Hand-over note, visit to a packaging group that runs its own lines and pays for every repair.

Each line has three feed axes. Two need new motors and drives. The third has a sound motor of the same rating and needs only a drive. They want an AC servo set: two 750 W motors and three drives, any drive able to run either motor. Volume is 4,000 sets a year, and the price must stay under €900 a set.

**Motors**
- 3000 rpm, 2.39 N m rated, 7.17 N m peak for accelerating.
- 335 N side load, 19.5 mm in front of the mounting face, with 167.5 N axial. Bearings to last 20,000 h at that load and full speed.
- Machine fit: 80 mm flange, pilot 70 h7 × 3, four M6 on a 90 mm circle; shaft 19 h6, reaching 35 mm out, with a 6 × 6 × 25 key.
- Room: 170 mm behind the face, 60 mm from the axis. At most 3.5 kg.
- Leads leave towards the flange and take a 50 N tug.
- Shaft angle read to 0.01°. Homing after power-up is fine; the axes are horizontal and may coast.
- Dust, damp wiping, some gearbox oil at the shaft.

**Drives**
- 200 to 230 V, one or three phases; 40 °C air; reinforced insulation between mains and control sockets.
- Existing control cables have 44- and 15-pole high-density D-sub plugs.
- Depth 180 mm with power wiring fitted.
- Cabinet 1: M5 pairs 45 mm apart, rows 219 mm apart, 85 mm wide, wires with M4 fork lugs.
- Cabinet 2: the same pairs, rows 198 mm apart, 85 mm wide, bare wires, three-core serial bus.
- Cabinet 3: two M4, 151 mm apart in height and 47.5 mm sideways, 65 mm wide, bare wires, RJ45 bus. Operators open this door, so its settings need guarding while its faults stay readable.
- Fitters read faults without a laptop and change bearings with workshop tools.

We machine, wind, assemble and test in house. Regular suppliers cover castings, forgings, extrusions, sheet metal, pressings, mouldings, gears, heat treatment, coatings, circuit boards and catalogue parts.

# The design

**What the shaft asks for**

750 W at 3000 rpm is 750 / 314 = 2.39 N m, so the rating is consistent. The peak is three times that. There is no room or need for a gearbox: it would add backlash and a wearing part that this customer would have to pay for. I drive the shaft directly.

The side load sets the front bearing. I put its middle 14 mm behind the mounting face and the rear bearing's at 111 mm. The load sits 33.5 mm ahead of the front bearing, over a 97 mm span. The front reaction is 335 × 130.5 / 97 = 451 N, and the rear one 116 N. The front bearing also takes 167.5 N from the machine and 70 N from the wave washer that preloads the rear one. Together that is an equivalent load of about 700 N. A 6204, rated at 12.7 kN, lasts (12,700 / 700)³ = 5,970 million turns, or 33,000 h. The slimmer 6004, at 9.4 kN, would reach about 13,000 h at the same 700 N and miss the target. The 6204 is held by a circlip on each ring. A 6203 floats at the rear, so heat can lengthen the shaft without loading the bearings.

The C45 shaft carries 335 × 33.5 = 11.2 N m at the front bearing. On Ø20 that is 14 MPa. The circlip's Ø19 groove just ahead sees 13 MPa, or about 40 MPa with a notch factor of 3, and C45 endures over 200 MPa in rotating bending. So the coupling and bearing bores set the diameters, not strength.

**Getting the torque into 170 mm**

At peak, the force at the 46 mm bore is 7.17 / 0.023 = 312 N. Over a 60 mm stack that is 36 kPa, and 12 kPa at the rated torque. Neodymium magnets can do this. Ferrite would please the price, but it gives about a third of the flux. The stack would grow to some 180 mm, longer than the whole room.

I choose twelve slots and eight poles, with one coil on each tooth. The end insulators are only 8 mm high. A distributed winding would need about 20 mm at each end, and the motor would grow from 151 to 175 mm. Twelve slots against eight poles cog 24 times a turn, or every 15°. I therefore set the magnets in two rows turned by 7.5°, half that period. A 0.3 mm glass band holds them and leaves a 0.5 mm gap.

The field alternates at 200 Hz. Thinner 0.35 mm sheet would lose less, but a stack needs 171 of those sheets against 120 of 0.5 mm. The price decides for 0.5 mm M400-50A, stamped and locked into packs in the die.

Each coil has 42 turns of 0.6 mm wire. I allow 3 A at rated torque and 9 A at peak, and estimate 58 V per 1000 rpm between lines, and 3.3 Ω. All four are to be tested. Copper loss is then 3 × 3² × 1.65 = 45 W cold, and about 60 W with the wire at 110 °C.

**A frame from one length of extrusion**

The housing is 6063-T6 extrusion, bored and cut to 94 mm, between two die-cast A380 ends. A single deep casting would need its own large tool and still need boring. Four M4 × 105 tie screws clamp the three pieces. Their heads sink into the flange, 1 mm below the mounting face. The housing's corners are hollow, so an M6 head 10 mm across clears the wall by about 0.75 mm.

The stator is 75.1 mm in a 75 mm bore. With both tolerances the interference is 0.04 to 0.16 mm. Warmed to 150 °C, the housing grows 0.22 mm and the pack drops in. The weak side is heat in service: at the loose limit the grip is gone once both pieces are 48 K warmer. So I add retaining compound and two 2 mm pins. If they alone held peak torque, they would see about 195 N, or 31 MPa in shear.

Behind the rear shield sits a bought 17-bit encoder, which resolves 360 / 131,072 = 0.003°. It needs no battery, since homing is allowed. A flat spring stops its body from turning but lets it follow the shaft's run-out. A moulded polycarbonate cover closes the rear.

The leads must leave forwards, so the wires turn round inside a hood on top of that cover. Two pairs of ribs squeeze each 7 mm jacket to 5.8 mm. The hood tops out 52.6 mm from the axis; the flange's corners reach 54 mm. O-rings seal the spigots and a lip seal the shaft. The two flat gaskets are squeezed from 2 to 1.55 mm, with moulded feet as stops.

**Three cabinets, one electronic layout**

I keep one arrangement for all three drives. The inverter module, rectifier, thermistor and braking resistor lie on metal, with the power board 8 mm above that seat and the control board 17 mm above the power board. The device leads are soldered only after the screws are tight, so clamping doesn't strain them. The module is rated at 18 A with its case at 25 °C; a 9 A peak current crests at 12.7 A. What the module may carry on a hot sink has to be worked out. The fronts differ: a barrier strip for the fork lugs in drive A, and pluggable terminals in B and C, with the three-pole bus plug or the RJ45 jack beside them.

For A and B, an extruded heat sink carries everything but the display, under a folded 1 mm steel cover. Neither piece needs a mould. A's fins give 20 gaps × 2 × 20 × 196 mm = 0.157 m². With 30 W allowed for losses and 5 W/m²K, it runs 38 K above the air. B has shallower fins and 0.10 m², so 60 K. That is the one to test first.

C has only 65 mm. Its boards and case take 45.5 mm on one side of the seat, and even B's 20.5 mm of sink would make 66 mm. So C gets a die-cast chassis with low fins, plus a 40 mm fan blowing over five more fins inside. At its free flow of 11 m³/h, 30 W warms the air by about 9 K. Every drive has four keys and a five-digit display. Guarding C's takes a hinged lid, detents and a recess, which moulding forms directly. I pay for case moulds only here. The lid is smoked polycarbonate, so the digits read through it. It has no lock, so C must also ask for a code on its four keys before it changes a setting; faults are to show without the code. That firmware isn't in the model yet.

Tabs with open slots suit the M5 rows. C hangs on its lower M4 by a slot that opens downwards, and the upper screw locks it.

**Assembly and repair**

The stator is wound and varnished, then shrunk into the housing. The rotor goes into the flange with its bearings, the housing slides over it, and shield, ties, encoder, cover and hood follow. For new bearings the motor comes off the machine and opens in reverse; the encoder's zero must be set again afterwards. A burnt winding means a new housing with its stator, which I accept for the better heat path. In A and B the cover slides off forwards, and a looped display lead lets the fitter unplug it.

**Check against the brief**

The model that follows doesn't yet have the new winding, the fans on A and B or the shifted mounting holes on C asked for below. All three hold up its release. It also leaves out the loose M4 screw in C's box, which has to go on the packing list.

- Rated torque, speed and winding temperature: to be tested. The wire carries 10.6 A/mm², which is high.
- Peak torque: missed on paper at 3000 rpm on 200 V mains; to be tested at low and middle speed. At 3000 rpm the motor needs about 174 + 26 = 200 V before inductance, so on 200 V mains I expect a shortfall there. The coils need fewer turns of thicker wire; the number has to be worked out with the inductance and with the dips in the drive's DC voltage on one phase. The drives must then supply more current, and if its crest passes what the module carries hot, they need a bigger module too.
- Bearing life: met for fatigue, 33,000 h calculated; the grease's life in a hot motor is to be tested.
- Flange, pilot, shaft and key: met. The 19 h6 seat takes 30 of the shaft's 35 mm; the last 5 mm step up to the seal's track.
- Motor room: met, 151 mm long and 54 mm from the axis.
- Motor mass: 2.9 kg estimated; to be weighed.
- Angle: met in resolution, 0.003°; accuracy is to be tested.
- Forward leads: met. The 50 N tug is to be tested.
- Dust, wiping and oil: to be tested. Polycarbonate can crack under some oils, so the rear cover needs a trial with the plant's own.
- Drive widths: met, 74, 71 and 57 mm. Depth: met, 161.5 mm over the terminals, which leaves 18.5 mm for the wires to bend.
- Cabinet holes, wire ends, bus and control plugs: met in fit, but one margin is too thin; the pin-out of the existing control cables is to be tested. C's lower M4 must be a socket-head screw without a washer, since a head wider than 7 mm fouls the chassis; an M4 × 10 one comes in C's box. Even its 7 mm head touches the chassis floor when centred, and has only the slot's 0.3 mm of play, so before release the slot must move away from that floor, and the upper hole the same way by as much. The flanges of the two control plugs lie at least 7 mm apart on every drive, since at 2 mm wide hoods would touch.
- Any drive with either new motor: met by the common power stage and encoder port, over extension cables that come separately. The existing third motor: to be tested, since its encoder must use the same serial protocol.
- Supply range: the drives accept it, drawing 7.5 A on one phase behind 10 A fuses, with the peak-torque limit above.
- 40 °C air: missed by A and B on paper. The braking resistor can add 25 W to each sink, and 55 W makes 110 K on B and 70 K on A. Both need a fan that blows along the fins; its size and place have to be worked out, and it adds cost and a wearing part. All three drives are then to be tested, B first; in C the resistor raises the warming of the fan's air from 9 to 9 × 55 / 30 = 16.5 K, and the chassis gets hotter than that air. How much hotter has to be worked out at the fan's real flow, which is below its free flow.
- Insulation: 6.6 mm separates the mains side from the control side. Through air that meets the 5.5 mm for reinforced insulation on 230 V mains. Along surfaces some materials need 6.4 mm at 320 V, and more at the braking voltage, so that path has to be worked out; the voltage test is still to come.
- Faults readable without a laptop: met, with a five-digit display on each drive, also through C's shut lid. Guarded settings on C: met by the lid against a stray touch; open against an operator who lifts it, until the code is programmed and tested.
- Bearing change with workshop tools: met for the bearings, with a press, a puller and a new shaft seal; setting the encoder's zero afterwards is to be tested.
- €900: not costed; parts, tools and hours at 4,000 sets a year, with the two added fans, have to be summed before release. The extruded frame and sinks, 0.5 mm sheet, folded covers and common layout serve it.

design.py (build123d, millimetres) builds the pieces and their assembly, and ends with product, the parts list, where each made piece names the folder of its shop programs. Its other words: bodies: what moves as one, the first standing still; joins: how the copies of a body hold; joints: a tree, each at 0 in the pose drawn; stops: copies that meet at the end of a range; followers: pushed along until they touch; cables: drawn only; order: each copy with the way it comes from, and how far; show: about six seconds of the product at work; limbs: a latch, tab or flap that bends as part of its piece; yearly: how many are made in a year; spec: the ratings, loads, sizes and flows of such a product; drives: what moves each axis; tools: tool points with their payload; tolerances: datums, sizes and fits that matter, by piece. Part 1 of 4:

FILE: design.py
"""AC servo set: two 750 W motors with an 80 mm flange, and three drives (A left, B middle, C right)."""

import functools
import math
from types import SimpleNamespace

from build123d import *


# ---------------------------------------------------------------- sizes of the motor
# Stations run along the shaft, from the flange's face to the rear; y is up.
FLANGE, FLANGE_R, FLANGE_T = 80.4, 7, 10  # 80 mm servo flange: pilot 70 h7, four holes on a 90 circle
PILOT_D, PILOT_H = 70, 3
BOLT_CIRCLE, BOLT_HOLE = 90, 6.5
TIE_CIRCLE, TIE_ANGLE, TIE_HOLE, TIE_SEAT, TIE_NOTCH, TIE_LENGTH = 83, 60, 4.5, 5, 9, 105
POCKET_IN, POCKET_OUT, POCKET_RIB, POCKET_DEPTH = 20, 31.5, 6, 2
STOCK, CAST_DRAFT, MOULD_DRAFT = 0.5, 1.5, 0.75
HOUSING, HOUSING_END, CORNER, CORNER_R = 80, 104, 26, 6
GROOVES, GROOVE_W = ((7.5, 1.4), (11.6, 2.4), (15.7, 3), (20.6, 4)), 2.2  # off the middle, deep
EXTRUDED_BORE, FRONT_SPIGOT, STATOR_D, SPIGOT_H = 73, 74, 75, 5
SEAL_GROOVE = (1.4, 2, 1.2)  # for a 1.5 cord: from the shoulder, wide, deep
SHIELD_T, SHIELD_RECESS, SHIELD_BOSS, BOSS_END, POST_END = 9, 4.5, 23, 18, 21
SPRING_CIRCLE, COVER_CIRCLE, ENCODER_CIRCLE = 51, 62, 29
EARTH_AT, LEAD_SLOT = (29, 290), 5  # the first as radius and angle
PEG_R, PEG_ANGLES = 33.2, (20, 160, 200, 340)
MOTOR_LENGTH, GASKET_T, GASKET_FITTED = 151, 2, 1.55  # both gaskets are squeezed by 22%
COVER_AT = HOUSING_END + SHIELD_T + GASKET_FITTED
COVER_D, COVER_L, COVER_FLOOR, WALL = 74, MOTOR_LENGTH - COVER_AT, 2.2, 2
PAD_W, PAD_TOP = 38, 38
HOOD_AT, HOOD_W, HOOD_L, HOOD_H, HOOD_EAVES = 137, 34, 26, 13, 8.5
HOOD_SCREWS, HOOD_SEAT, HOOD_MOUTH, HOOD_FOOT = (26, 18), 6.8, (17.2, 10.8), PAD_TOP + GASKET_FITTED
LEAD_WINDOW, LEAD_WINDOW_AT = (16, 12), 141
LEAD_D, LEAD_PITCH, LEAD_HIGH = 7, 8.4, 5.3
GRIPS_AT, GRIP_RIB, GRIP_GAP = (129.2, 131.8), (16.4, 1.2), 5.8  # ribs of cover and hood clamp both jackets
SHAFT_D, SHAFT_OUT, KEY_W, KEY_L, KEY_AT, KEY_FLOOR = 19, 35, 6, 25, -19.5, 6  # key DIN 6885 A 6 x 6 x 25
KEYWAY_W = KEY_W - 0.02  # P9
FRONT_BEARING, FRONT_BEARING_AT, FRONT_SEAT = (20, 47, 14), 7, 46.99  # 6204 C3 in an M7 seat
REAR_BEARING, REAR_BEARING_AT, WAVE_H = (17, 40, 12), 105, 1.9  # 6203
SEAL, SEAL_AT, FRONT_BOSS_END = (20, 35, 7), -2, 26.5
BORE_CLIP, SHAFT_CLIP = (49.5, 1.85), (19, 1.3)  # grooves to DIN 472 and DIN 471
STACK_AT, SHEET_T, SHEETS = 35, 0.5, 120
STACK = SHEETS * SHEET_T
LOCK_D, LOCK_H, STATOR_LOCKS, ROTOR_LOCKS = 1.6, 0.25, (35.6, (60, 120, 240, 300)), (15, (45, 135, 225, 315))  # half-shears that lock the sheets into packs: radius, angles
STATOR_SHRINK, STATOR_BAND = 0.1, 0.045  # the pack's oversize in the housing, and its limits either way
STATOR_PIN, STATOR_NOTCH, STATOR_PINS_AT = (2, 4), 2.4, (STACK_AT + STACK / 2, STACK_AT + STACK - 3)  # through the housing's underside
SLOTS, STATOR_BORE, TOOTH_W, SLOT_TOP, SLOT_FLOOR, SLOT_MOUTH = 12, 46, 7, 25.2, 32.2, 2.2
LINER_T, INSULATOR_T, INSULATOR_H, INSULATOR_D, STACK_PEG_R = 0.25, 2.5, 8, 69.2, 33.4
LINER_L = STACK + 2 * INSULATOR_T  # the liners lap both end insulators
COIL_LEAD, STAR_D, STAR_BORE = (31, 5.8), 68, 49
STAR_OUTLETS, OUTLET_HOLE = (30.4, (60, 90, 120)), 1.4  # radius and angles of the holes for the phase wires
WIRE_SLEEVE = (2, 3, 10)  # bore, outside, length: it guards a phase wire in the shield's slot
POLES, CORE_D, CORE_SEAT, CORE_KEY, CORE_KEY_FLOOR = 8, 37, 22, 4, 9.2
MAGNET_T, MAGNET_ARC, SKEW, MAGNET_PIP, BAND_T = 3.7, 40.5, 7.5, (0.7, 1.3), 0.3  # the skew cancels the cogging's first order, and the arc its second
RING_D, RING_T, RING_RECESS = 43, 3, (33, 0.4)
SPRING_T, ENCODER_D, ENCODER_L, HUB_AT, HUB_END, TAIL_D, SHAFT_END = 0.3, 38, 20, 123, 144, 8, 141
SPRING_AT, SPRING_RING, SPRING_EYE, SPRING_ARM, SPRING_ARM_END = HOUSING_END + POST_END, (18.5, 21.5), 6.4, 0.8, 12
ENCODER_SOCKET, ENCODER_SOCKET_AT = (8.6, 4.5, 3.2), 17.5
CAP_L, CAP_WALL = 30.5, 1.2
MOTOR_LABEL, MOTOR_LABEL_AT, LABEL_T = (26, 50), 62, 0.2
MOTOR_X, KEY_ANGLES = (0, -80.5), (213, 142)
# Stations and diameters of the shaft: each diameter runs to the next station.
SHAFT_STEPS = ((-SHAFT_OUT, SHAFT_D - 0.01), (-5, FRONT_BEARING[0] + 0.01), (FRONT_BEARING_AT + FRONT_BEARING[2], 26), (STACK_AT - RING_T, CORE_SEAT + 0.04),
               (STACK_AT + STACK + RING_T, 21), (REAR_BEARING_AT, REAR_BEARING[0] + 0.01), (REAR_BEARING_AT + REAR_BEARING[2], 12), (HUB_AT, TAIL_D - 0.02))
NOSE_THREAD, TAIL_THREAD = (5, 22, 25), (3, 9, 11)  # size, thread depth, drilled depth

# ---------------------------------------------------------------- sizes of the drives
# In a drive, x runs from the front face to the rear, y along the height, and z from the heat sink's seat toward the boards.
DEPTH, SINK_BASE, SINK_BACK, FIN_GAPS, FIN_T = 149, 5, 4, 20, 2
FIN_PITCH = (DEPTH - FIN_T) / FIN_GAPS
FIN_X = [FIN_T / 2 + k * FIN_PITCH for k in range(FIN_GAPS + 1)]
GAP_X = [x + FIN_PITCH / 2 for x in FIN_X[:-1]]  # tapped holes come out between the fins
STEEL_T, BEND_R, RELIEF, FLANGE_EDGE, RETURN_L = 1, 1, 2.5, -7, 13.4
SINK_END, SINK_TOP, SINK_LEAD_IN = STEEL_T + 0.3, STEEL_T + 0.9, (3, 1)  # the cover slides on with play at its flanges and bends
COVER_SCREWS = [(FIN_X[4], -3.5), (FIN_X[16], -3.5)]
VENT, VENT_ROW, VENT_Z = (3, 28), GAP_X[3:18], 24
TAB_W, TAB_T, TAB_OUT, TAB_LAP, TAB_SLOTS = 61, 2, 14, 16, 45
TAB_HOLES, TAB_HOLE, TAB_SINK = ((-10, -8), (10, -8)), 3.4, 6.8  # countersunk from the wall's side
EARTH_STUDS, EARTH_BOSS = (6, 16), (GAP_X[3], 19, -7)  # M4
BOARD_T, BOARD_FRONT, BOARD_H, POWER_END, CONTROL_END = 1.6, 2.5, 120, 140, 76
POWER_Z, SPACER_H = 8, 17
CONTROL_Z = POWER_Z + BOARD_T + SPACER_H
STACK_HOLES = [(GAP_X[3], 38), (GAP_X[3], 106), (GAP_X[4], 4), (GAP_X[9], 115)]  # carry both boards
REAR_HOLES = [(GAP_X[13], 4), (GAP_X[13], 116)]
CONTROL_BAY = (54, 9.5, 49)  # x from, y from, y to: room for the relay and the varistor
MODULE_AT, MODULE_SIZE, MODULE_ROWS = (82, 71.6), (44.4, 22, 5.4), 25.2  # SDIP-25L
MODULE_SCREWS, MODULE_SCREWS_OFF, MODULE_NOTCH = 39.4, 0.8, 3.5  # its two screw notches: apart, off the middle toward the signal pins, wide
MODULE_HOLES = [(way * MODULE_SCREWS / 2, MODULE_SCREWS_OFF) for way in (-1, 1)]
MODULE_SIGNAL_PINS = (0, 2.35, 5.95, 8.3, 10.65, 14.25, 16.6, 20.2, 22.55, 24.9, 28.5, 30.85, 34.45, 36.8, 39.15, 41.5)
MODULE_POWER_PINS = (41.45, 36.75, 32.05, 27.35, 20.85, 14.35, 9.65, 4.95, 0.25)
MODULE_PINS = [(20.85 - x, way * MODULE_ROWS / 2) for row, way in ((MODULE_SIGNAL_PINS, 1), (MODULE_POWER_PINS, -1)) for x in row]
BRIDGE_AT, BRIDGE_SIZE = (GAP_X[9], 21), (25, 35, 5.4)
BRIDGE_PINS = [(-18.5, 7.5 * k - 15) for k in range(5)]  # GUFP case on its back, from plus to minus
DEVICE_HOLES = [(MODULE_AT[0] + x, MODULE_AT[1] + y) for x, y in MODULE_HOLES] + [BRIDGE_AT]
RESISTOR_X, RESISTOR_SIZE, RESISTOR_FOOT = (GAP_X[3], GAP_X[11]), (46, 28, 7), 1.5
BRAKE_AT, BRAKE_PINS, BRAKE_BASE, BRAKE_PLUG_H = (86, MODULE_AT[1]), [(-3.96, 0), (3.96, 0)], 3.2, 13  # JST VH socket of the braking resistor
THERMISTOR_AT, THERMISTOR_L, THERMISTOR_T = (GAP_X[10], 99.5), 12.5, 0.6  # on the seat, beside the module
THERMISTOR_PAD = ((THERMISTOR_AT[0], THERMISTOR_AT[1] + 4), (10, 17))
HEAT_SOCKET, FAN_SOCKET = (81, 115.5), (108.5, 115.5)
LINK_AT, LINK_PINS = (48, 114), [((k // 2 - 4) * 2.54, (k % 2 - 0.5) * 2.54) for k in range(18)]
LEAD_PINS, PAIR_PINS = [(2 * k - 9, 0) for k in range(10)], [(-1, 0), (1, 0)]  # JST PH
POLE_PITCH, EAR, HEADER_H, TERMINAL_PIN_X, STRIP_PITCH, STRIP_POLES = 7.62, 5.9, 8.6, 10, 10, 10
STRIP_Z, STRIP_OUT = (4.5, 22), 10.5
DSUB = {15: SimpleNamespace(screws=24.99, shell=16.3, first=-4.315), 44: SimpleNamespace(screws=47.04, shell=38.4, first=-15.525)}  # IEC 60807 shells E and B; first: contact 1 off the middle
DSUB_AXIS, DSUB_PEG, DSUB_PITCH, DSUB_ROWS, DSUB_CUT_OUT = 6.3, 5.3, 2.29, 1.98, 1.75  # the cut-out for rear mounting, 11.4 high, takes the plug's shell
PORT_Z = CONTROL_Z + BOARD_T + DSUB_AXIS
KEY_PITCH, KEY_CAP, KEYS, SWITCH_H, KEY_TRAVEL = 9.7, (8.7, 9.4, 4.3), 4, 7.3, 0.25
KEY_X = [(k - (KEYS - 1) / 2) * KEY_PITCH for k in range(KEYS)]
KEY_SLOT, DIGITS_SLOT, FILM_T = (38.6, 10.2), (37, 11), 0.25
SWITCH_PINS = [(x, y) for x in (-2.25, 2.25) for y in (-3.25, 3.25)]
PANEL_W, PANEL_FOOT = 41, 7
# The display boards, about the middle of their keys and seen from the front.
TALL = SimpleNamespace(digits=26.5, top=40, socket=36, depth=8, hole=3.2, holes=[(-16.5, 36), (16.5, 36), (16.5, 12)], lamps=[(-17.5, 7.8), (-17.5, 13.8)])
SHORT = SimpleNamespace(digits=12, top=23, socket=19.7, depth=12, hole=2.4, holes=[(-15.5, 19.8), (15.5, 19.8)], lamps=[])
FOAM, FOAM_AT = (142, 147, 15), (-333, 3)
A = SimpleNamespace(name="A", origin=(-283, 4, 214), way=-1, height=199, side=49, fins=25, first_fin=0, earth_z=-17, board_y=68, resistor_y=42, strip=57, plugs={}, ports={44: 42, 15: 103}, port_x=1, pocket=0,
                    bus=None, panel=TALL, keys=(44, 24.5), lead=(53, 5), tab_z=17.5, tab_raise=4, fascia=57, window=(44, 13, 24.5), caps=("blue", "white", "white", "white"))
B = SimpleNamespace(name="B", origin=(-202.5, 4, 197), way=-1, height=182, side=50.5, fins=20.5, first_fin=2, earth_z=-14, board_y=55.5, resistor_y=30, strip=None, plugs={6: 30.5, 4: 85}, ports={44: 48.5, 15: 103},
                    port_x=1, pocket=0, bus=13, panel=TALL, keys=(45, 25), lead=(53, 5), tab_z=13.5, tab_raise=0, fascia=180, window=(51, 13, 22), caps=("green", "dark", "dark", "dark"))
C = SimpleNamespace(name="C", origin=(-170.5, 3, 0), way=1, height=164, side=45.5, fins=10.5, board_y=5, resistor_y=143, strip=None, plugs={6: 30.5, 4: 92}, ports={44: 54, 15: 103}, port_x=4.2, pocket=3,
                    bus=10, panel=SHORT, keys=(138.5, 21), lead=(24.5, 115), caps=("white",) * KEYS)
DRIVES = (A, B, C)
CASE_DEPTH, CASE_FOOT, BEZEL_L, CHASSIS_FLOOR, CHASSIS_BACK, CHASSIS_GAP = 147, -3.5, 16.5, -0.5, 143, 2.3
SEAT_TAPPED = 3.2 - CASE_FOOT  # through the chassis' floor and its bosses
CASE_END, BACK_STOCK, BACK_FOOT = CASE_DEPTH - 0.5, 1, -11.3  # only the chassis' milled back lies on the cabinet's plate
SCOOP_X, SCOOP_Y, SCOOP_Z, SCOOP_R, EAR_HOLE = (88, 114), 155, 34.5, 4, (159, 40.5)
WALL_SLOT_AT, WALL_SLOT = (8, -7), 4.6  # opens downwards, for an M4 socket screw
FAN_AT, FAN_SIZE, FAN_T, FAN_SCREWS, FAN_BORE, FAN_HUB, FAN_BLADES = (122.5, 144, 21), 40, 10, 32, 37.4, 21, 7  # the middle of its outlet
INNER_FINS, INNER_FIN_Y, INNER_FIN_TOP, FAN_BOSS_L = (101.5, *FIN_X[15:19]), (146, 160), 31, 7  # in the fan's stream
CASE_SCREW_AT, CASE_SPACER_H = (REAR_HOLES[0][0], C.board_y + REAR_HOLES[0][1]), 30
CASE_SCREW_Z = POWER_Z + BOARD_T + CASE_SPACER_H + WALL
CASE_LABEL, CASE_LABEL_AT = (62, 90), (56, 108)
STRIPE_PITCH, STRIPE_W, STRIPE_ANGLE, STRIPE_X = 7.3, 3.2, 41.5, 1.3
CASE_SNAPS, BEZEL_SNAPS, SNAP_X, SNAP_W, SNAP_SLIT = (50, 126), (46, 118), 21.3, 11, (1.8, 1)
FLOOR_SNAPS, FLOOR_SNAP_X, FLOOR_SNAP_W = (70, 122), 26, 8  # the bezel's hooks in the chassis
LID_REST = 2.1
LID_FOOT, LID_RECESS, LID_PIVOT, LID_PIN, LID_OPEN, LID_FLANGE, NAIL_Z = 132, 4, (9.2, 160.8), 2, 101, 3.7, 12
CHEEK_R, CHEEK_ROOM = C.height - LID_PIVOT[1] - 0.1, LID_PIVOT[0] + 3.75  # the end of that room stops the open lid
FINGER_X, FINGER_Y, FINGER_W, FINGER_SLOT = (5, 11.7), (156, 157.3), 3.7, 1  # a spring finger under each cheek of the lid
NOSE_R, NOTCH_DEPTH, NOSE_ANGLE = 0.7, 0.35, -59  # its nose, and the cheek's notches for the shut and the open lid
PORT_POCKET = (29, 125, 21, 42.5)  # y from, y to, z from, z to

LOW, HIGH = (Align.CENTER, Align.CENTER, Align.MIN), (Align.CENTER, Align.CENTER, Align.MAX)


# ---------------------------------------------------------------- sketches that many pieces use
def polar(radius, degrees):
    return radius * math.cos(math.radians(degrees)), radius * math.sin(math.radians(degrees))


def shifted(at, points):
    return [(at[0] + x, at[1] + y) for x, y in points]


def outline(*points, plane=Plane.XY):
    """A closed polygon; a third number rounds that corner."""
    area = sum(a[0] * b[1] - b[0] * a[1] for a, b in zip(points, points[1:] + points[:1]))
    with BuildSketch(plane) as sketch:
        Polygon(*[p[:2] for p in (points if area > 0 else points[::-1])], align=None)
        for radius in sorted({p[2] for p in points if len(p) > 2}):
            fillet([v for v in sketch.vertices() if any(p[2:] == (radius,) and math.dist(p[:2], (v.X, v.Y)) < 1e-5 for p in points)], radius)
    return sketch.sketch


def section(*points):
    """An outline in x and z: half of a turned shape as (radius, z), or a profile that runs along y."""
    return outline(*points, plane=Plane.XZ)


def patch(u0, u1, v0, v1, plane=Plane.XY, radius=0):
    """A rectangle between limits."""
    return outline(*[(u, v, radius) if radius else (u, v) for u, v in ((u0, v0), (u1, v0), (u1, v1), (u0, v1))], plane=plane)


def sectors(inner, outer, count, rib, radius, turn, z):
    """Pockets round a hub, with ribs of even width between them."""
    with BuildSketch(Plane.XY.offset(z)) as sketch:
        Circle(outer)
        Circle(inner, mode=Mode.SUBTRACT)
        with PolarLocations(outer / 2, count, turn):
            Rectangle(outer + 2, rib, mode=Mode.SUBTRACT)
        fillet(sketch.vertices(), radius)
    return sketch.sketch


def spigot_cut(diameter, shoulder, way):
    """What the lathe takes round a spigot: the joint face, the O-ring's groove and the lead-in."""
    r, (start, wide, deep) = diameter / 2 - 0.015, SEAL_GROOVE
    steps = [(r, 0), (r, start), (r - deep, start), (r - deep, start + wide), (r, start + wide), (r, SPIGOT_H - 0.5), (r - 0.5, SPIGOT_H), (60, SPIGOT_H), (60, 0)]
    return section(*[(x, shoulder + way * z) for x, z in steps])


# ---------------------------------------------------------------- motor: frame
@functools.cache
def flange_casting():
    back, spigot, boss = FLANGE_T + STOCK, FRONT_SPIGOT / 2, FRONT_BEARING[1] / 2
    with BuildPart() as casting:
        with BuildSketch(Plane.XY.offset(back)):
            RectangleRounded(FLANGE, FLANGE, FLANGE_R)
        extrude(amount=-back - STOCK, taper=CAST_DRAFT)
        revolve(section((0, -PILOT_H), (PILOT_D / 2 + 0.4, -PILOT_H), (PILOT_D / 2 + 0.6, -STOCK), (0, -STOCK)), Axis.Z)
        revolve(section((spigot - 2.8, back), (spigot + 0.6, back), (spigot + 0.4, FLANGE_T + SPIGOT_H), (spigot - 2.4, FLANGE_T + SPIGOT_H)), Axis.Z)
        revolve(section((0, back), (boss + 3.6, back), (boss + 3, FRONT_BOSS_END, 0.8), (0, FRONT_BOSS_END)), Axis.Z)
        extrude(sectors(POCKET_IN, POCKET_OUT, 4, POCKET_RIB, 1.5, 45, -PILOT_H), amount=POCKET_DEPTH, taper=15, mode=Mode.SUBTRACT)
        extrude(sectors(boss + 3.6, spigot - 2.8, 8, 2.5, 1.5, 22.5, back), amount=-8.5, taper=3.6, mode=Mode.SUBTRACT)  # ribbed inside
        revolve(section((0, -PILOT_H), (SEAL[1] / 2 - 0.3, -PILOT_H), (SEAL[1] / 2 - 0.8, 4.5), (16.2, 4.5), (16, 6.5), (18.9, 6.5), (19.2, 4.2), (21, 4.2), (21.3, 7.5), (boss - 1, 7.5), (boss - 0.25, FRONT_BOSS_END), (0, FRONT_BOSS_END)),
                Axis.Z, mode=Mode.SUBTRACT)
        with BuildSketch(Plane.XY.offset(-STOCK)):
            with Locations(*[Rot(Z=90 * k) * Pos(polar(TIE_CIRCLE / 2, TIE_ANGLE)) * Pos(0, TIE_NOTCH / 2) for k in range(4)]):
                SlotCenterToCenter(TIE_NOTCH, TIE_NOTCH, rotation=90)
        extrude(amount=TIE_SEAT + STOCK, taper=4, mode=Mode.SUBTRACT)
        with Locations((0, 0, TIE_SEAT)), PolarLocations(TIE_CIRCLE / 2, 4, TIE_ANGLE):
            Cone(TIE_HOLE / 2 + 0.4, TIE_HOLE / 2, back - TIE_SEAT, align=LOW, mode=Mode.SUBTRACT)
        with Locations((0, 0, TIE_SEAT - 1.5)), PolarLocations(TIE_CIRCLE / 2 - 1, 4, 90 - TIE_ANGLE):
            Cone(1.9, 2.4, back - TIE_SEAT + 1.5, align=LOW, mode=Mode.SUBTRACT)  # cores out the thick corner
        with Locations((0, 0, -STOCK)), PolarLocations(BOLT_CIRCLE / 2, 4, 45):
            Cone(BOLT_HOLE / 2 + 0.6, BOLT_HOLE / 2, back + STOCK, align=LOW, mode=Mode.SUBTRACT)
            Cone(BOLT_HOLE / 2 + 1.3, BOLT_HOLE / 2, 1.6, align=LOW, mode=Mode.SUBTRACT)
    return casting.part


def make_front_flange():
    pilot, seal, seat, seal_end, clip = PILOT_D / 2 - 0.005, SEAL[1] / 2, FRONT_SEAT / 2, SEAL_AT + SEAL[2], FRONT_BEARING_AT + FRONT_BEARING[2]
    with BuildPart() as flange:
        add(flange_casting())
        revolve(section((pilot - 0.3, -PILOT_H), (pilot, 0.3 - PILOT_H), (pilot, 0), (60, 0), (60, -PILOT_H)), Axis.Z, mode=Mode.SUBTRACT)
        revolve(spigot_cut(FRONT_SPIGOT, FLANGE_T, 1), Axis.Z, mode=Mode.SUBTRACT)
        revolve(section((0, -PILOT_H), (seal + 0.5, -PILOT_H), (seal, 0.5 - PILOT_H), (seal, seal_end), (15, seal_end), (15, FRONT_BEARING_AT),
                        (seat, FRONT_BEARING_AT), (seat, clip), (BORE_CLIP[0] / 2, clip), (BORE_CLIP[0] / 2, clip + BORE_CLIP[1]), (seat, clip + BORE_CLIP[1]),
                        (seat, FRONT_BOSS_END - 0.6), (seat + 0.6, FRONT_BOSS_END), (0, FRONT_BOSS_END)), Axis.Z, mode=Mode.SUBTRACT)  # seats of seal and bearing
    return flange.part


def motor_outline(across, z=0):
    """The square with its corners hollowed out for the mounting screws."""
    half = across / 2
    side = [(half, -CORNER, 1), (half, CORNER, 1), (CORNER, CORNER, CORNER_R)]
    return outline(*[(x * c - y * s, x * s + y * c, r) for c, s in ((1, 0), (0, 1), (-1, 0), (0, -1)) for x, y, r in side], plane=Plane.XY.offset(z))


def housing_profile():
    with BuildSketch() as profile:
        add(motor_outline(HOUSING))
        for turn in (0, 90, 180, 270):
            for offset, deep in GROOVES[2 if turn == 90 else 0:]:  # the top keeps a flat for the label
                for way in (-1, 1):
                    over_tie = way < 0 and offset == GROOVES[-1][0]
                    with Locations(Rot(Z=turn) * Pos(HOUSING / 2, way * offset)):
                        RectangleRounded(0.6 if over_tie else 2 * deep, GROOVE_W, 0.25 if over_tie else 0.7, mode=Mode.SUBTRACT)
            with Locations(*[Rot(Z=turn) * Pos(x, way * CORNER) for x in (34, 37) for way in (-1, 1)]):
                SlotOverall(1.6, 0.8, mode=Mode.SUBTRACT)
        Circle(EXTRUDED_BORE / 2, mode=Mode.SUBTRACT)
        with PolarLocations(TIE_CIRCLE / 2, 4, TIE_ANGLE):
            Circle(TIE_HOLE / 2, mode=Mode.SUBTRACT)
    return profile.sketch


def make_housing():
    length, step, front, rear = HOUSING_END - FLANGE_T, STACK_AT - FLANGE_T, FRONT_SPIGOT / 2, STATOR_D / 2
    with BuildPart() as housing:
        extrude(housing_profile(), amount=length)
        revolve(section((0, 0), (front + 0.4, 0), (front, 0.8), (front, step), (rear, step), (rear, length - 0.8), (rear + 0.4, length), (0, length)), Axis.Z, mode=Mode.SUBTRACT)
        with Locations(Plane.XZ.offset(HOUSING / 2)), Locations(*[(0, z - FLANGE_T) for z in STATOR_PINS_AT]):
            Cylinder(STATOR_PIN[0] / 2 - 0.01, STATOR_PIN[1], align=HIGH, mode=Mode.SUBTRACT)
    return housing.part


SHIELD_TAPS = [  # place, size, z of the mouth, length of the thread
    *[(polar(TIE_CIRCLE / 2, TIE_ANGLE + 90 * k), 4, SHIELD_T, SHIELD_T) for k in range(4)],
    (polar(*EARTH_AT), 4, SHIELD_T, SHIELD_T - SHIELD_RECESS),
    *[(polar(COVER_CIRCLE / 2, 45 + 90 * k), 3, SHIELD_T, SHIELD_T - SHIELD_RECESS) for k in range(4)],
    *[(polar(SPRING_CIRCLE / 2, 180 * k), 3, POST_END, 6) for k in range(2)]]


@functools.cache
def shield_casting():
    spigot, seat, mouth = STATOR_D / 2, REAR_BEARING[1] / 2, REAR_BEARING_AT - HOUSING_END
    floor = mouth + REAR_BEARING[2] + WAVE_H
    with BuildPart() as casting:
        extrude(motor_outline(FLANGE, -STOCK), amount=SHIELD_T + STOCK, taper=CAST_DRAFT)
        revolve(section((spigot - 2.4, -SPIGOT_H), (spigot + 0.4, -SPIGOT_H), (spigot + 0.6, -STOCK), (spigot - 2.7, -STOCK)), Axis.Z)
        revolve(section((0, SHIELD_T), (SHIELD_BOSS + 0.4, SHIELD_T), (SHIELD_BOSS, BOSS_END, 1.5), (0, BOSS_END)), Axis.Z)
        with Locations((0, 0, SHIELD_T)):
            with PolarLocations(SPRING_CIRCLE / 2, 2):
                Cone(3.9, 3.5, POST_END - SHIELD_T, align=LOW)  # posts for the encoder's spring
            with Locations(*[polar(PEG_R, angle) for angle in PEG_ANGLES]):
                Cone(1.6, 1.3, 3.5, align=LOW)  # centre the cover
        revolve(section((0, -STOCK), (spigot - 2.7, -STOCK), (spigot - 3.1, SHIELD_RECESS, 1), (SHIELD_BOSS + 0.3, SHIELD_RECESS, 1), (SHIELD_BOSS, mouth), (seat - 0.25, mouth), (seat - 0.9, floor - STOCK),
                        (8.3, floor - STOCK), (8, BOSS_END), (0, BOSS_END)), Axis.Z, mode=Mode.SUBTRACT)
        with BuildSketch(Plane.XY.offset(SHIELD_T)):  # way for the phase wires
            radius, (first, _, last) = STAR_OUTLETS
            SlotArc(Edge.make_circle(radius, start_angle=first, end_angle=last), LEAD_SLOT)
        extrude(amount=SHIELD_RECESS - SHIELD_T, taper=4, mode=Mode.SUBTRACT)
    return casting.part


def make_rear_shield():
    seat, mouth = REAR_BEARING[1] / 2 + 0.008, REAR_BEARING_AT - HOUSING_END
    floor = mouth + REAR_BEARING[2] + WAVE_H
    with BuildPart() as shield:
        add(shield_casting())
        revolve(spigot_cut(STATOR_D, 0, -1), Axis.Z, mode=Mode.SUBTRACT)
        revolve(section((0, mouth), (seat + 0.5, mouth), (seat, mouth + 0.5), (seat, floor), (0, floor)), Axis.Z, mode=Mode.SUBTRACT)
        for place, size, top, length in SHIELD_TAPS:
            with Locations((*place, top)):
                Cylinder(size / 2, length, align=HIGH, mode=Mode.SUBTRACT)
                if top == POST_END:
                    Cylinder(1.25, length + 2, align=HIGH, mode=Mode.SUBTRACT)
    return shield.part


def cover_outline(inset, z=0):
    with BuildSketch(Plane.XY.offset(z)) as sketch:
        Circle(COVER_D / 2 - inset)
        Rectangle(PAD_W - 2 * inset, PAD_TOP - inset, align=(Align.CENTER, Align.MIN))
    return sketch.sketch


def make_cover_gasket():
    with BuildPart() as gasket:
        with BuildSketch():
            add(cover_outline(-1))
            add(cover_outline(WALL), mode=Mode.SUBTRACT)
            with PolarLocations(COVER_CIRCLE / 2, 4, 45):
                Circle(5)
                Circle(3, mode=Mode.SUBTRACT)
        extrude(amount=GASKET_T)
    return gasket.part


def make_hood_gasket():
    with BuildPart() as gasket:
        with BuildSketch():
            RectangleRounded(HOOD_W + 1, HOOD_L + 1, 3.5)
            half = GRIP_RIB[0] / 2 + 0.5
            add(patch(-half, half, HOOD_AT - LEAD_WINDOW_AT - LEAD_WINDOW[1] / 2, HOOD_AT - GRIPS_AT[0] + GRIP_RIB[1], radius=1), mode=Mode.SUBTRACT)
            with GridLocations(*HOOD_SCREWS, 2, 2):
                Circle(2.2, mode=Mode.SUBTRACT)
        extrude(amount=GASKET_T)
    return gasket.part


def grip_ribs(plane):
    """The faces of the ribs that bear on the jackets, about the hood's middle"""
    with BuildSketch(plane) as sketch:
        with Locations(*[(0, station - HOOD_AT) for station in GRIPS_AT]):
            RectangleRounded(*GRIP_RIB, 0.4)
    return sketch.sketch


def cover_room():
    """The inside of the encoder cover, less its screw columns and the ribs under the hood."""
    deep = COVER_L - WALL
    with BuildPart() as room:
        Cone(COVER_D / 2 - WALL, COVER_D / 2 - WALL - 0.5, deep, align=LOW)
        extrude(patch(WALL - PAD_W / 2, PAD_W / 2 - WALL, 0, PAD_TOP - WALL), amount=deep, taper=MOULD_DRAFT)
        with PolarLocations(COVER_CIRCLE / 2, 4, 45):
            Cone(4.8, 5.3, deep, align=LOW, mode=Mode.SUBTRACT)
        for x in (-HOOD_SCREWS[0] / 2, HOOD_SCREWS[0] / 2):
            extrude(patch(x - 2.2, x + 2.2, PAD_TOP - 7.3, PAD_TOP, Plane.XY.offset(deep)), amount=8 - deep, taper=0.6, mode=Mode.SUBTRACT)
    return room.part


def make_encoder_cover():
    lean = COVER_L * math.tan(math.radians(MOULD_DRAFT))
    with BuildPart() as cover:
        revolve(section((0, 0), (COVER_D / 2, 0), (COVER_D / 2 - lean, COVER_L, 2), (0, COVER_L)), Axis.Z)
        extrude(outline((-PAD_W / 2, 0), (PAD_W / 2, 0), (PAD_W / 2 - lean, COVER_L), (lean - PAD_W / 2, COVER_L), plane=Plane.XZ), amount=PAD_TOP, dir=(0, 1, 0))
        add(cover_room(), mode=Mode.SUBTRACT)
        with PolarLocations(COVER_CIRCLE / 2, 4, 45):
            Cone(2.85, 2.9, GASKET_FITTED, align=HIGH)  # feet set the gasket's squeeze
            Cylinder(1.7, 2 * COVER_FLOOR, mode=Mode.SUBTRACT)
            with Locations((0, 0, COVER_FLOOR)):
                Cone(3.2, 3.6, COVER_L - COVER_FLOOR, align=LOW, mode=Mode.SUBTRACT)
        top = Plane((0, PAD_TOP, HOOD_AT - COVER_AT), x_dir=(1, 0, 0), z_dir=(0, -1, 0))
        with BuildSketch(top):
            with Locations((0, LEAD_WINDOW_AT - HOOD_AT)):
                RectangleRounded(*LEAD_WINDOW, 3)
        extrude(amount=2.9, mode=Mode.SUBTRACT)
        with BuildSketch(top):
            with GridLocations(*HOOD_SCREWS, 2, 2):
                Circle(0.95)
        extrude(amount=6.1, mode=Mode.SUBTRACT)
        rise = GASKET_FITTED + LEAD_HIGH - GRIP_GAP / 2
        extrude(grip_ribs(top.offset(-rise)), amount=rise, taper=-1)
    return cover.part


def hood_body(inset):
    half, top, eaves = HOOD_W / 2 - inset, HOOD_H - inset, HOOD_EAVES - inset
    with BuildPart() as body:
        with BuildSketch():
            RectangleRounded(2 * half, HOOD_L - 2 * inset, 3 - inset)
        extrude(amount=top, taper=2)
        extrude(section((-half, 0), (half, 0), (half, eaves), (HOOD_MOUTH[0] / 2 + 0.6, top), (-HOOD_MOUTH[0] / 2 - 0.6, top), (-half, eaves)), amount=HOOD_L, both=True, mode=Mode.INTERSECT)
    return body.part


def make_lead_hood():
    with BuildPart() as hood:
        add(hood_body(0))
        add(hood_body(WALL), mode=Mode.SUBTRACT)
        with GridLocations(*HOOD_SCREWS, 2, 2):
            Cone(3.1, 3.4, HOOD_H, align=LOW)
        add(hood_body(0), mode=Mode.INTERSECT)
        extrude(grip_ribs(Plane((0, 0, LEAD_HIGH + GRIP_GAP / 2), x_dir=(1, 0, 0), z_dir=(0, 0, -1))), amount=LEAD_HIGH + GRIP_GAP / 2 + WALL - HOOD_H, taper=-1)
        with GridLocations(*HOOD_SCREWS, 2, 2):
            Cone(2.05, 2.1, GASKET_FITTED, align=HIGH)  # feet set the gasket's squeeze
            Cone(1.38, 1.35, GASKET_FITTED, align=HIGH, mode=Mode.SUBTRACT)
            Cone(1.35, 1.25, HOOD_SEAT, align=LOW, mode=Mode.SUBTRACT)
            with Locations((0, 0, HOOD_SEAT)):
                Cone(2.25, 2.35, HOOD_H - HOOD_SEAT, align=LOW, mode=Mode.SUBTRACT)
        extrude(patch(-HOOD_MOUTH[0] / 2, HOOD_MOUTH[0] / 2, HOOD_L / 2 - 3, HOOD_L), amount=HOOD_MOUTH[1], taper=1, mode=Mode.SUBTRACT)
    return hood.part


def make_lead_grommet():
    half, high = HOOD_MOUTH[0] / 2, HOOD_MOUTH[1]
    with BuildPart() as grommet:
        extrude(patch(-half - 0.1, half + 0.1, 0, high + 0.2), amount=-WALL - 0.8)
        extrude(patch(-half - 1.2, half + 1.2, 0, high + 1.2), amount=1.5)
        extrude(patch(-half - 0.7, half + 0.7, 0, high, Plane.XY.offset(-WALL - 0.8)), amount=-1.2)
        with Locations((-LEAD_PITCH / 2, LEAD_HIGH), (LEAD_PITCH / 2, LEAD_HIGH)):
            Cylinder(LEAD_D / 2 - 0.15, 10, mode=Mode.SUBTRACT)  # the jackets squeeze its walls by a fifth
    return grommet.part


def make_label(size):
    with BuildPart() as label:
        with BuildSketch():
            RectangleRounded(*size, 2.5)
        extrude(amount=LABEL_T)
    return label.part


def slot_side(inset=0):
    """One side of the slot beside the tooth on +x, from the shoe to the slot's middle."""
    floor = SLOT_FLOOR - inset
    return [(SLOT_TOP, TOOTH_W / 2 + inset), (floor, TOOTH_W / 2 + inset), (floor, floor * math.tan(math.pi / SLOTS))]


def across_slot(points):
    """The points, and their mirror images about the slot's middle."""
    images = [polar(math.hypot(*p[:2]), 360 / SLOTS - math.degrees(math.atan2(p[1], p[0]))) + tuple(p[2:]) for p in points[-2::-1]]
    return points + images


def slot_mouth():
    return [polar(r, 180 / SLOTS - math.degrees(math.asin(SLOT_MOUTH / 2 / r))) for r in (STATOR_BORE / 2 - 1, STATOR_BORE / 2 + 1)]


def stator_slot():
    shoe, root, middle = slot_side()
    return outline(*across_slot([*slot_mouth(), shoe, (*root, 0.3), middle]))


def lock_places(locks):
    return [polar(locks[0], angle) for angle in locks[1]]


def make_stator_lamination():
    with BuildPart() as lamination:
        with BuildSketch():
            Circle((STATOR_D + STATOR_SHRINK) / 2)  # shrunk into the housing, with retaining compound
            Circle(STATOR_BORE / 2, mode=Mode.SUBTRACT)
            with PolarLocations(0, SLOTS):
                add(stator_slot(), mode=Mode.SUBTRACT)
            with PolarLocations(STACK_PEG_R, 2):
                Circle(0.8, mode=Mode.SUBTRACT)
            with Locations((0, -HOUSING / 2)):  # runs on the housing's round pins, which steer the pack in and hold it should the housing overheat
                Rectangle(STATOR_NOTCH, 2 * STATOR_PIN[1] + 0.6, mode=Mode.SUBTRACT)
        extrude(amount=SHEET_T)
        with Locations(*lock_places(STATOR_LOCKS)):
            Cylinder(LOCK_D / 2 + 0.005, SHEET_T + LOCK_H, align=LOW)
            Cylinder(LOCK_D / 2, LOCK_H, align=LOW, mode=Mode.SUBTRACT)
    return lamination.part


def make_slot_liner():
    shoe, root, middle = slot_side()
    lip = slot_mouth()[1]
    inside = [(lip[0] + 0.15, lip[1] + 0.2), (SLOT_TOP + 0.1, TOOTH_W / 2 + LINER_T), *slot_side(LINER_T)[1:]]
    with BuildPart() as liner:
        extrude(outline(*across_slot([lip, shoe, (*root, 0.3), middle]), *across_slot(inside)[::-1]), amount=LINER_L)
    return liner.part


def make_slot_wedge():
    """Its head shuts the slot's mouth, and its stem parts the two phases in the slot, which lies along x."""
    mouth, floor = SLOT_TOP - 0.3, (SLOT_FLOOR - LINER_T) / math.cos(math.pi / SLOTS) - 0.2
    with BuildPart() as wedge:
        extrude(patch(mouth, mouth + LINER_T, -2, 2) + patch(mouth, floor, -LINER_T, LINER_T), amount=LINER_L)
    return wedge.part


def make_end_insulator():
    """Its base has the outline of the teeth, so that the liners lie against it."""
    (lip_x, lip_y), tooth, post = slot_mouth()[1], TOOTH_W / 2, STATOR_BORE / 2 + 0.7
    brim = tooth + (lip_y - tooth) * (SLOT_TOP - post) / (SLOT_TOP - lip_x)
    with BuildPart() as insulator:
        Cone(INSULATOR_D / 2, INSULATOR_D / 2 - 0.1, INSULATOR_H, align=LOW)
        with BuildSketch():
            RegularPolygon(SLOT_FLOOR, SLOTS, major_radius=False, rotation=180 / SLOTS)
        extrude(amount=INSULATOR_H, taper=-0.7, mode=Mode.SUBTRACT)
        with BuildSketch():
            with PolarLocations((SLOT_TOP + SLOT_FLOOR + 1) / 2, SLOTS):
                Rectangle(SLOT_FLOOR + 1 - SLOT_TOP, TOOTH_W)
        extrude(amount=INSULATOR_T)
        with BuildSketch() as shoes:
            with PolarLocations(0, SLOTS):
                add(outline((post, -brim), (SLOT_TOP, -tooth), (SLOT_TOP, tooth), (post, brim)))
        extrude(amount=INSULATOR_T)
        extrude(Pos(Z=INSULATOR_T) * shoes.sketch, amount=INSULATOR_H - 1 - INSULATOR_T, taper=1)
        with PolarLocations(STACK_PEG_R, 2):
            Cone(0.65, 0.75, 2, align=HIGH)
    return insulator.part


def make_coil():
    """42 turns round one tooth; both ends rise through the star board."""
    window, length, inner, outer = TOOTH_W + 2 * LINER_T, LINER_L, SLOT_TOP + 0.1, SLOT_FLOOR - LINER_T - 0.1
    with BuildPart() as coil:
        for x in (inner, outer):
            build = x * math.tan(math.pi / SLOTS) - 0.3 - window / 2
            with BuildSketch(Plane.YZ.offset(x)):
                RectangleRounded(window + 2 * build, length + 2 * build, build)
        loft()
        Box(2 * outer + 2, window, length, mode=Mode.SUBTRACT)
        with Locations((COIL_LEAD[0], -COIL_LEAD[1], length / 2), (*COIL_LEAD, length / 2)):
            Cylinder(0.3, INSULATOR_H - INSULATOR_T + BOARD_T + 1, align=LOW)
    return coil.part


def make_star_board():
    with BuildPart() as board:
        with BuildSketch():
            Circle(STAR_D / 2)
            Circle(STAR_BORE / 2, mode=Mode.SUBTRACT)
            with PolarLocations(COIL_LEAD[0], SLOTS), Locations((0, -COIL_LEAD[1]), (0, COIL_LEAD[1])):
                Circle(0.45, mode=Mode.SUBTRACT)
            with Locations(*[polar(STAR_OUTLETS[0], angle) for angle in STAR_OUTLETS[1]]):
                Circle(OUTLET_HOLE / 2, mode=Mode.SUBTRACT)
        extrude(amount=BOARD_T)
    return board.part


# ---------------------------------------------------------------- motor: rotor
def shaft_profile(extra=lambda step: 0):
    """(radius, station) along the shaft, with a lead-in on each seat."""
    points, ends = [], [z for z, _ in SHAFT_STEPS[1:]] + [SHAFT_END]
    for step, ((start, d), end) in enumerate(zip(SHAFT_STEPS, ends)):
        r, lead = d / 2 + extra(step), 0.8 if step == 0 else 0.4
        if step == 1:  # a long taper guides the seal's lip on
            points += [(r, start + 1.4), (r, end)]
        else:
            points += [(r - lead, start), (r, start + lead), (r, end)] if step < 3 else [(r, start), (r, end - lead), (r - lead, end)]
    return points


def make_shaft():
    with BuildPart() as shaft:
        revolve(section((0, -SHAFT_OUT), *shaft_profile(), (0, SHAFT_END)), Axis.Z)
        revolve(patch(SHAFT_CLIP[0] / 2, 11, FRONT_BEARING_AT - SHAFT_CLIP[1], FRONT_BEARING_AT, Plane.XZ), Axis.Z, mode=Mode.SUBTRACT)
        for (size, thread, drilled), end, align, pitch in ((NOSE_THREAD, -SHAFT_OUT, LOW, 0.8), (TAIL_THREAD, SHAFT_END, HIGH, 0.5)):
            with Locations((0, 0, end)):
                Cylinder(size / 2, thread, align=align, mode=Mode.SUBTRACT)
                Cylinder((size - pitch) / 2, drilled, align=align, mode=Mode.SUBTRACT)
        with BuildSketch(Plane.YZ.offset(KEY_FLOOR)):
            with Locations((0, KEY_AT)):
                SlotOverall(KEY_L, KEYWAY_W, rotation=90)
        with BuildSketch(Plane.YZ.offset(CORE_KEY_FLOOR)):
            with Locations((0, (STACK_AT + REAR_BEARING_AT) / 2)):
                SlotCenterToCenter(REAR_BEARING_AT - STACK_AT, CORE_KEY, rotation=90)
        extrude(amount=4, mode=Mode.SUBTRACT)
    return shaft.part


def make_rotor_lamination():
    """The pips that locate the magnets lie half the skew beside the key, so a pack that is turned over gives the other row."""
    with BuildPart() as lamination:
        with BuildSketch():
            Circle(CORE_D / 2)
            with PolarLocations(CORE_D / 2, POLES, SKEW / 2):
                Rectangle(2 * MAGNET_PIP[0], MAGNET_PIP[1])
            Circle(CORE_SEAT / 2 + 0.04, mode=Mode.SUBTRACT)  # bonded to the shaft, and keyed
            add(patch(CORE_KEY_FLOOR + 0.2, 13, 0.03 - CORE_KEY / 2, CORE_KEY / 2 - 0.03, radius=0.4))
        extrude(amount=SHEET_T)
        with Locations(*lock_places(ROTOR_LOCKS)):
            Cylinder(LOCK_D / 2 + 0.005, SHEET_T + LOCK_H, align=LOW)
            Cylinder(LOCK_D / 2, LOCK_H, align=LOW, mode=Mode.SUBTRACT)
    return lamination.part


def make_balance_ring():
    """Its recess clears the pegs of the pack's last sheet."""
    bore, recess, floor = CORE_SEAT / 2, RING_RECESS[0] / 2, RING_T - RING_RECESS[1]
    with BuildPart() as ring:
        revolve(section((bore + 0.3, 0), (RING_D / 2, 0), (RING_D / 2, RING_T - 0.3), (RING_D / 2 - 0.3, RING_T), (recess + RING_RECESS[1], RING_T), (recess, floor),
                        (bore + 0.3, floor), (bore, floor - 0.3), (bore, 0.3)), Axis.Z)
    return ring.part


def make_magnet():
    with BuildPart() as magnet:
        revolve(patch(CORE_D / 2 + 0.03, CORE_D / 2 + MAGNET_T, 0, STACK / 2, Plane.XZ), Axis.Z, MAGNET_ARC)
    return magnet.part


def make_magnet_band():
    with BuildPart() as band:
        revolve(patch(CORE_D / 2 + MAGNET_T + 0.02, CORE_D / 2 + MAGNET_T + BAND_T, 0, STACK, Plane.XZ), Axis.Z)
    return band.part


def cap_outline(grow, z):
    with BuildSketch(Plane.XY.offset(z)) as sketch:
        Circle(SHAFT_D / 2 + grow)
        Rectangle(KEY_FLOOR + KEY_W + 0.2 + grow, KEY_W + 0.4 + 2 * grow, align=(Align.MIN, Align.CENTER))
    return sketch.sketch


def make_shaft_cap():
    with BuildPart() as cap:
        extrude(cap_outline(CAP_WALL + 0.3, CAP_L), amount=-CAP_L, taper=0.6)
        chamfer(cap.edges().group_by(Axis.Z)[0], 0.5)
        extrude(cap_outline(0.22, CAP_L), amount=CAP_WALL - CAP_L, taper=0.55, mode=Mode.SUBTRACT)
        with Locations((10.8, 0)):
            Cylinder(0.75, CAP_WALL, align=LOW, mode=Mode.SUBTRACT)  # vent
        Cone(1.3, 0.9, 0.3, align=LOW, mode=Mode.SUBTRACT)  # dimple
    return cap.part


def make_encoder_spring():
    """A ring hangs between two crossed sets of slender arms: it is stiff against turning, and gives in every other way."""
    (inner, outer), post, screw = SPRING_RING, SPRING_CIRCLE / 2, ENCODER_CIRCLE / 2
    with BuildPart() as spring:
        with BuildSketch() as blank:
            Circle(outer)
            with GridLocations(0, 2 * SPRING_ARM_END + 3, 1, 2):
                Rectangle(2 * post + SPRING_ARM, 3)
            Circle(inner, mode=Mode.SUBTRACT)
            with PolarLocations(post, 2):
                Rectangle(SPRING_ARM, 2 * SPRING_ARM_END + 3)
            with PolarLocations(screw, 2, 90):
                Rectangle(SPRING_ARM, 2 * SPRING_ARM_END + 3)
            with Locations((post, 0), (-post, 0), (0, screw), (0, -screw)):
                Circle(SPRING_EYE / 2)
                Circle(1.6, mode=Mode.SUBTRACT)
            fillet([corner for corner in blank.vertices() if min(math.dist((abs(corner.X), abs(corner.Y)), eye) for eye in ((post, 0), (0, screw))) > 2], 0.4)
        extrude(amount=SPRING_T)
    return spring.part


# ---------------------------------------------------------------- bought parts of the motor
def make_encoder_body():
    with BuildPart() as body:
        revolve(section((6.2, 0), (ENCODER_D / 2 - 1, 0), (ENCODER_D / 2 - 1, 1), (ENCODER_D / 2, 1), (ENCODER_D / 2, ENCODER_L, 1), (6.2, ENCODER_L)), Axis.Z)
        with PolarLocations(ENCODER_CIRCLE / 2, 2, 90):
            Cylinder(1.5, 6, align=LOW, mode=Mode.SUBTRACT)
        with Locations((0, ENCODER_D / 2, ENCODER_SOCKET_AT)):
            Box(*ENCODER_SOCKET, align=(Align.CENTER, Align.MAX, Align.CENTER), mode=Mode.SUBTRACT)
            with Locations((0, 0, ENCODER_SOCKET[2] / 2)):
                Box(2, ENCODER_SOCKET[1], 1.2, align=(Align.CENTER, Align.MAX, Align.CENTER), mode=Mode.SUBTRACT)  # keys the plug
    return body.part


def make_encoder_lead_plug():
    wide, deep, high = ENCODER_SOCKET
    with BuildPart() as plug:
        Box(wide, deep + 2, high, align=(Align.CENTER, Align.MIN, Align.CENTER))
        with Locations((0, 0, high / 2)):
            Box(1.8, deep + 2, 1, align=(Align.CENTER, Align.MIN, Align.CENTER))
    return plug.part


def make_encoder_hub():
    length, socket = HUB_END - HUB_AT, SHAFT_END - HUB_AT + 0.5
    with BuildPart() as hub:
        revolve(section((TAIL_D / 2 + 0.3, 0), (6.15, 0), (6.15, length), (1.7, length), (1.7, socket), (TAIL_D / 2, socket), (TAIL_D / 2, 0.3)), Axis.Z)
    return hub.part


def race_radius(bore, outside, width):
    return bore / 2 + 0.16 * (outside - bore)


def ball_track(size, play):
    race, middle = race_radius(*size), size[2] / 2
    return patch(race - 1, race + 0.8 + play, middle - 1 - play, middle + 1 + play, Plane.XZ)


def make_inner_ring(size):
    with BuildPart() as ring:
        revolve(patch(size[0] / 2, race_radius(*size), 0, size[2], Plane.XZ), Axis.Z)
        revolve(ball_track(size, 0), Axis.Z)
    return ring.part


def make_outer_ring(size):
    bore, outside, width = size[0], size[1] / 2, size[2]
    inner, rim = race_radius(*size) + 0.05, outside - 0.12 * (size[1] - bore)
    with BuildPart() as ring:
        revolve(section((inner, 0.3), (rim, 0.3), (rim, 0), (outside, 0), (outside, width), (rim, width), (rim, width - 0.3), (inner, width - 0.3)), Axis.Z)
        revolve(ball_track(size, 0.03), Axis.Z, mode=Mode.SUBTRACT)
    return ring.part


def make_shaft_seal():
    r, room, w = SEAL[0] / 2, (SEAL[1] - SEAL[0]) / 2, SEAL[2]
    ring = [(0.93, 0), (1, 0.1), (1, 0.9), (0.93, 1), (0.76, 1), (0.72, 0.95), (0.72, 0.28)]
    lip = [(0.3, 0.28), (0.25, 0.42), (0.3, 0.56), (0.3, 0.76), (0.36, 0.8), (0.36, 0.88), (0.3, 0.95), (0.23, 0.95), (0, 0.72), (0.205, 0.28), (0.05, 0.1), (0.05, 0.04), (0.22, 0)]
    with BuildPart() as seal:
        revolve(section(*[(r + a * room, b * w) for a, b in ring], *[(r + a * w, b * w) for a, b in lip]), Axis.Z)
    return seal.part


def make_o_ring(bore):
    with BuildPart() as ring:
        Torus(bore / 2 + 0.75, 0.75)
    return ring.part

def make_bore_circlip():
    outer = BORE_CLIP[0] / 2
    with BuildPart() as clip:
        with BuildSketch():
            Circle(outer)
            with Locations((0, -0.9)):
                Circle(outer - 3.5, mode=Mode.SUBTRACT)
            with Locations(polar(outer - 3.7, 253), polar(outer - 3.7, 287)):
                Circle(2.7)
                Circle(1.25, mode=Mode.SUBTRACT)
            Rectangle(7.3, 2 * outer, align=(Align.CENTER, Align.MAX), mode=Mode.SUBTRACT)
        extrude(amount=1.75)
    return clip.part


def make_shaft_circlip():
    inner = SHAFT_CLIP[0] / 2
    with BuildPart() as clip:
        with BuildSketch():
            with Locations((0, 0.5)):
                Circle(inner + 2.1)
            with Locations(polar(inner + 2, 251), polar(inner + 2, 289)):
                Circle(1.9)
                Circle(1, mode=Mode.SUBTRACT)
            Circle(inner, mode=Mode.SUBTRACT)
            Rectangle(3.6, 3 * inner, align=(Align.CENTER, Align.MAX), mode=Mode.SUBTRACT)
        extrude(amount=1.2)
    return clip.part


def make_wave_washer():
    wave = (WAVE_H - 0.5) / 2
    rims = [Edge.make_spline([(*polar(d / 2, a), wave + wave * math.cos(math.radians(3 * a))) for a in range(0, 360, 10)], periodic=True) for d in (33.2, 39.6)]
    with BuildPart() as washer:
        extrude(Face.make_surface_from_curves(*rims), amount=0.5, dir=(0, 0, 1))
    return washer.part


def make_parallel_key():
    with BuildPart() as key:
        with BuildSketch():
            SlotOverall(KEY_L, KEY_W)
        extrude(amount=KEY_W)
        chamfer(key.edges().group_by(Axis.Z)[0] + key.edges().group_by(Axis.Z)[-1], 0.3)
    return key.part


def make_earth_lug():
    with BuildPart() as lug:
        with BuildSketch():
            Circle(4)
            Rectangle(7, 2.8, align=(Align.MIN, Align.CENTER))
            Circle(2.15, mode=Mode.SUBTRACT)
        extrude(amount=0.75)
        with BuildSketch(Plane.YZ.offset(6.2)):
            with Locations((0, 1.7)):
                Circle(1.65)
                Circle(0.9, mode=Mode.SUBTRACT)
        extrude(amount=4.8)
    return lug.part


def make_power_plug():
    """Round four-pole cable plug; the cable enters at z = 0."""
    with BuildPart() as plug:
        revolve(section((LEAD_D / 2, 0), (7, 0), (7, 9), (10, 9), (11.8, 29), (13, 29, 0.5), (13, 32, 0.5), (12.4, 32), (12.4, 33), (13, 33), (13, 48, 1), (10.5, 48), (10.5, 36), (0, 36), (0, 12), (LEAD_D / 2, 12)), Axis.Z)
        with Locations((0, 0, 4.5)):
            Box(21, 9, 7)  # cable clamp
        Cylinder(LEAD_D / 2, 12, align=LOW, mode=Mode.SUBTRACT)
        with Locations((0, 0, 36)), PolarLocations(5, 4, 45):
            Cylinder(1.25, 10, align=LOW)
        with Locations((0, 10.2, 36)):
            Box(2, 1.6, 11, align=LOW)  # keys it
    return plug.part


def make_encoder_plug():
    """Rectangular fifteen-pole cable plug with a screwed hood; the cable enters at z = 0."""
    with BuildPart() as plug:
        extrude(section((-6, 0), (6, 0), (16, 5, 1), (16, 17), (14.5, 17), (14.5, 22), (-14.5, 22), (-14.5, 17), (-16, 17), (-16, 5, 1)), amount=8, both=True)
        with Locations((0, 0, 22)), GridLocations(5.6, 5, 5, 3):
            Box(4.4, 4, 3, align=LOW)
        Cylinder(LEAD_D / 2, 8, align=LOW, mode=Mode.SUBTRACT)
        with Locations(Plane.XZ.offset(8)), Locations((-9.5, 8), (9.5, 8)):
            Cylinder(2.4, 2, mode=Mode.SUBTRACT)
            Sphere(1.9)
    return plug.part


# ---------------------------------------------------------------- drives A and B: heat sink, cover and front
def sink_holes(drive):
    """The M3 holes in the seat: board spacers, power devices, thermistor, braking resistor."""
    return [(x, drive.board_y + y) for x, y in STACK_HOLES + REAR_HOLES + DEVICE_HOLES + [THERMISTOR_AT]] + [(x, drive.resistor_y) for x in RESISTOR_X]


def sink_front(drive):
    """x of the first fin's face; this fin is thick, and takes the earth screws."""
    return FIN_X[drive.first_fin] - SINK_BACK / 2 if drive.first_fin else 0


def lead_ins(drive):
    """The bevels that guide the cover's flanges on to the heat sink's ends, each as two points"""
    x, (long, deep) = sink_front(drive), SINK_LEAD_IN
    return [[(x, y + way * deep), (x + long, y)] for y, way in ((SINK_END, 1), (drive.height - SINK_END, -1))]


def tab_screws(drive):
    """(y, z) of the screws through the upper and the lower tab into the heat sink's back."""
    return [(y, drive.tab_z + across) for y in (-drive.tab_raise - TAB_HOLES[0][1], drive.height + TAB_HOLES[0][1]) for across, _ in TAB_HOLES]


def sink_profile(drive):
    tip, root, back = -drive.fins, -SINK_BASE, DEPTH - SINK_BACK
    if drive.first_fin:
        x = sink_front(drive)
        points = [(x, 0, 0.4), (x, tip, 0.6), (x + SINK_BACK, tip, 0.6), (x + SINK_BACK, root, 1.2)]
    else:  # flush with the cover
        points = [(STEEL_T + 0.2, 0, 0.4), (STEEL_T + 0.2, root - 0.2), (0, root - 0.2), (0, tip, 0.6), (SINK_BACK, tip, 0.6), (SINK_BACK, root, 1.2)]
    for x in FIN_X[drive.first_fin + 1:-1]:
        points += [(x - FIN_T / 2 - 0.2, root, 1.5), (x - FIN_T / 2 + 0.2, tip, 0.6), (x + FIN_T / 2 - 0.2, tip, 0.6), (x + FIN_T / 2 + 0.2, root, 1.5)]
    points += [(back, root, 1.2), (back, tip, 0.6), (DEPTH, tip, 0.6), (DEPTH, drive.side - SINK_TOP, 0.6), (back, drive.side - SINK_TOP, 0.6), (back, 0, 1)]
    with BuildSketch() as profile:
        add(outline(*points))
        with Locations(*COVER_SCREWS):
            Circle(3.2)
    return profile.sketch


def make_heat_sink(drive):
    top, bottom = SINK_END, drive.height - SINK_END
    with BuildPart() as sink:
        extrude(Plane.XZ.offset(-bottom) * sink_profile(drive), amount=bottom - top)
        for start, end in lead_ins(drive):
            extrude(outline(start, end, (start[0], end[1])), amount=FLANGE_EDGE - 0.5, mode=Mode.SUBTRACT)
        with Locations(*sink_holes(drive)):
            Cylinder(1.5, SINK_BASE + 1, align=HIGH, mode=Mode.SUBTRACT)
        for y, align in ((top, HIGH), (bottom, LOW)):
            with Locations(Plane.XZ.offset(-y)), Locations(*COVER_SCREWS):
                Cylinder(1.5, 7, align=align, mode=Mode.SUBTRACT)
                Cylinder(1.25, 9, align=align, mode=Mode.SUBTRACT)
        with Locations(Plane.YZ.offset(DEPTH)), Locations(*tab_screws(drive)):
            Cylinder(1.5, SINK_BACK, align=HIGH, mode=Mode.SUBTRACT)
        with Locations(Plane.YZ.offset(sink_front(drive))), Locations(*[(drive.height - up, drive.earth_z) for up in EARTH_STUDS]):
            Cylinder(2, SINK_BACK, align=LOW, mode=Mode.SUBTRACT)
    return sink.part


def header_length(poles):
    return (poles - 1) * POLE_PITCH + 2 * EAR + 6.4


def on_panel(drive, across, up):
    """(y, z) in the drive of a point on its display board."""
    return drive.keys[0] + drive.way * up, drive.keys[1] + drive.way * across


def front_windows(drive):
    """The square openings of the front as (y, z, along y, along z)."""
    windows = [(*on_panel(drive, 0, 0), *KEY_SLOT[::-1]), (*on_panel(drive, 0, drive.panel.digits), *DIGITS_SLOT[::-1])]
    windows += [(drive.board_y + y, POWER_Z - HEADER_H / 2, header_length(poles) + 0.6, HEADER_H + 0.6) for poles, y in drive.plugs.items()]
    if drive.strip:
        windows += [(drive.board_y + drive.strip, sum(STRIP_Z) / 2, STRIP_POLES * STRIP_PITCH + 2.2, STRIP_Z[1] - STRIP_Z[0] + 1)]
    if drive is B:
        windows += [(drive.board_y + drive.bus, CONTROL_Z + BOARD_T + 3.6, 12.8, 8)]
    if drive is C:
        windows += [(drive.board_y + drive.bus, CONTROL_Z + BOARD_T + 6.6, 16.4, 13.8)]
    return windows
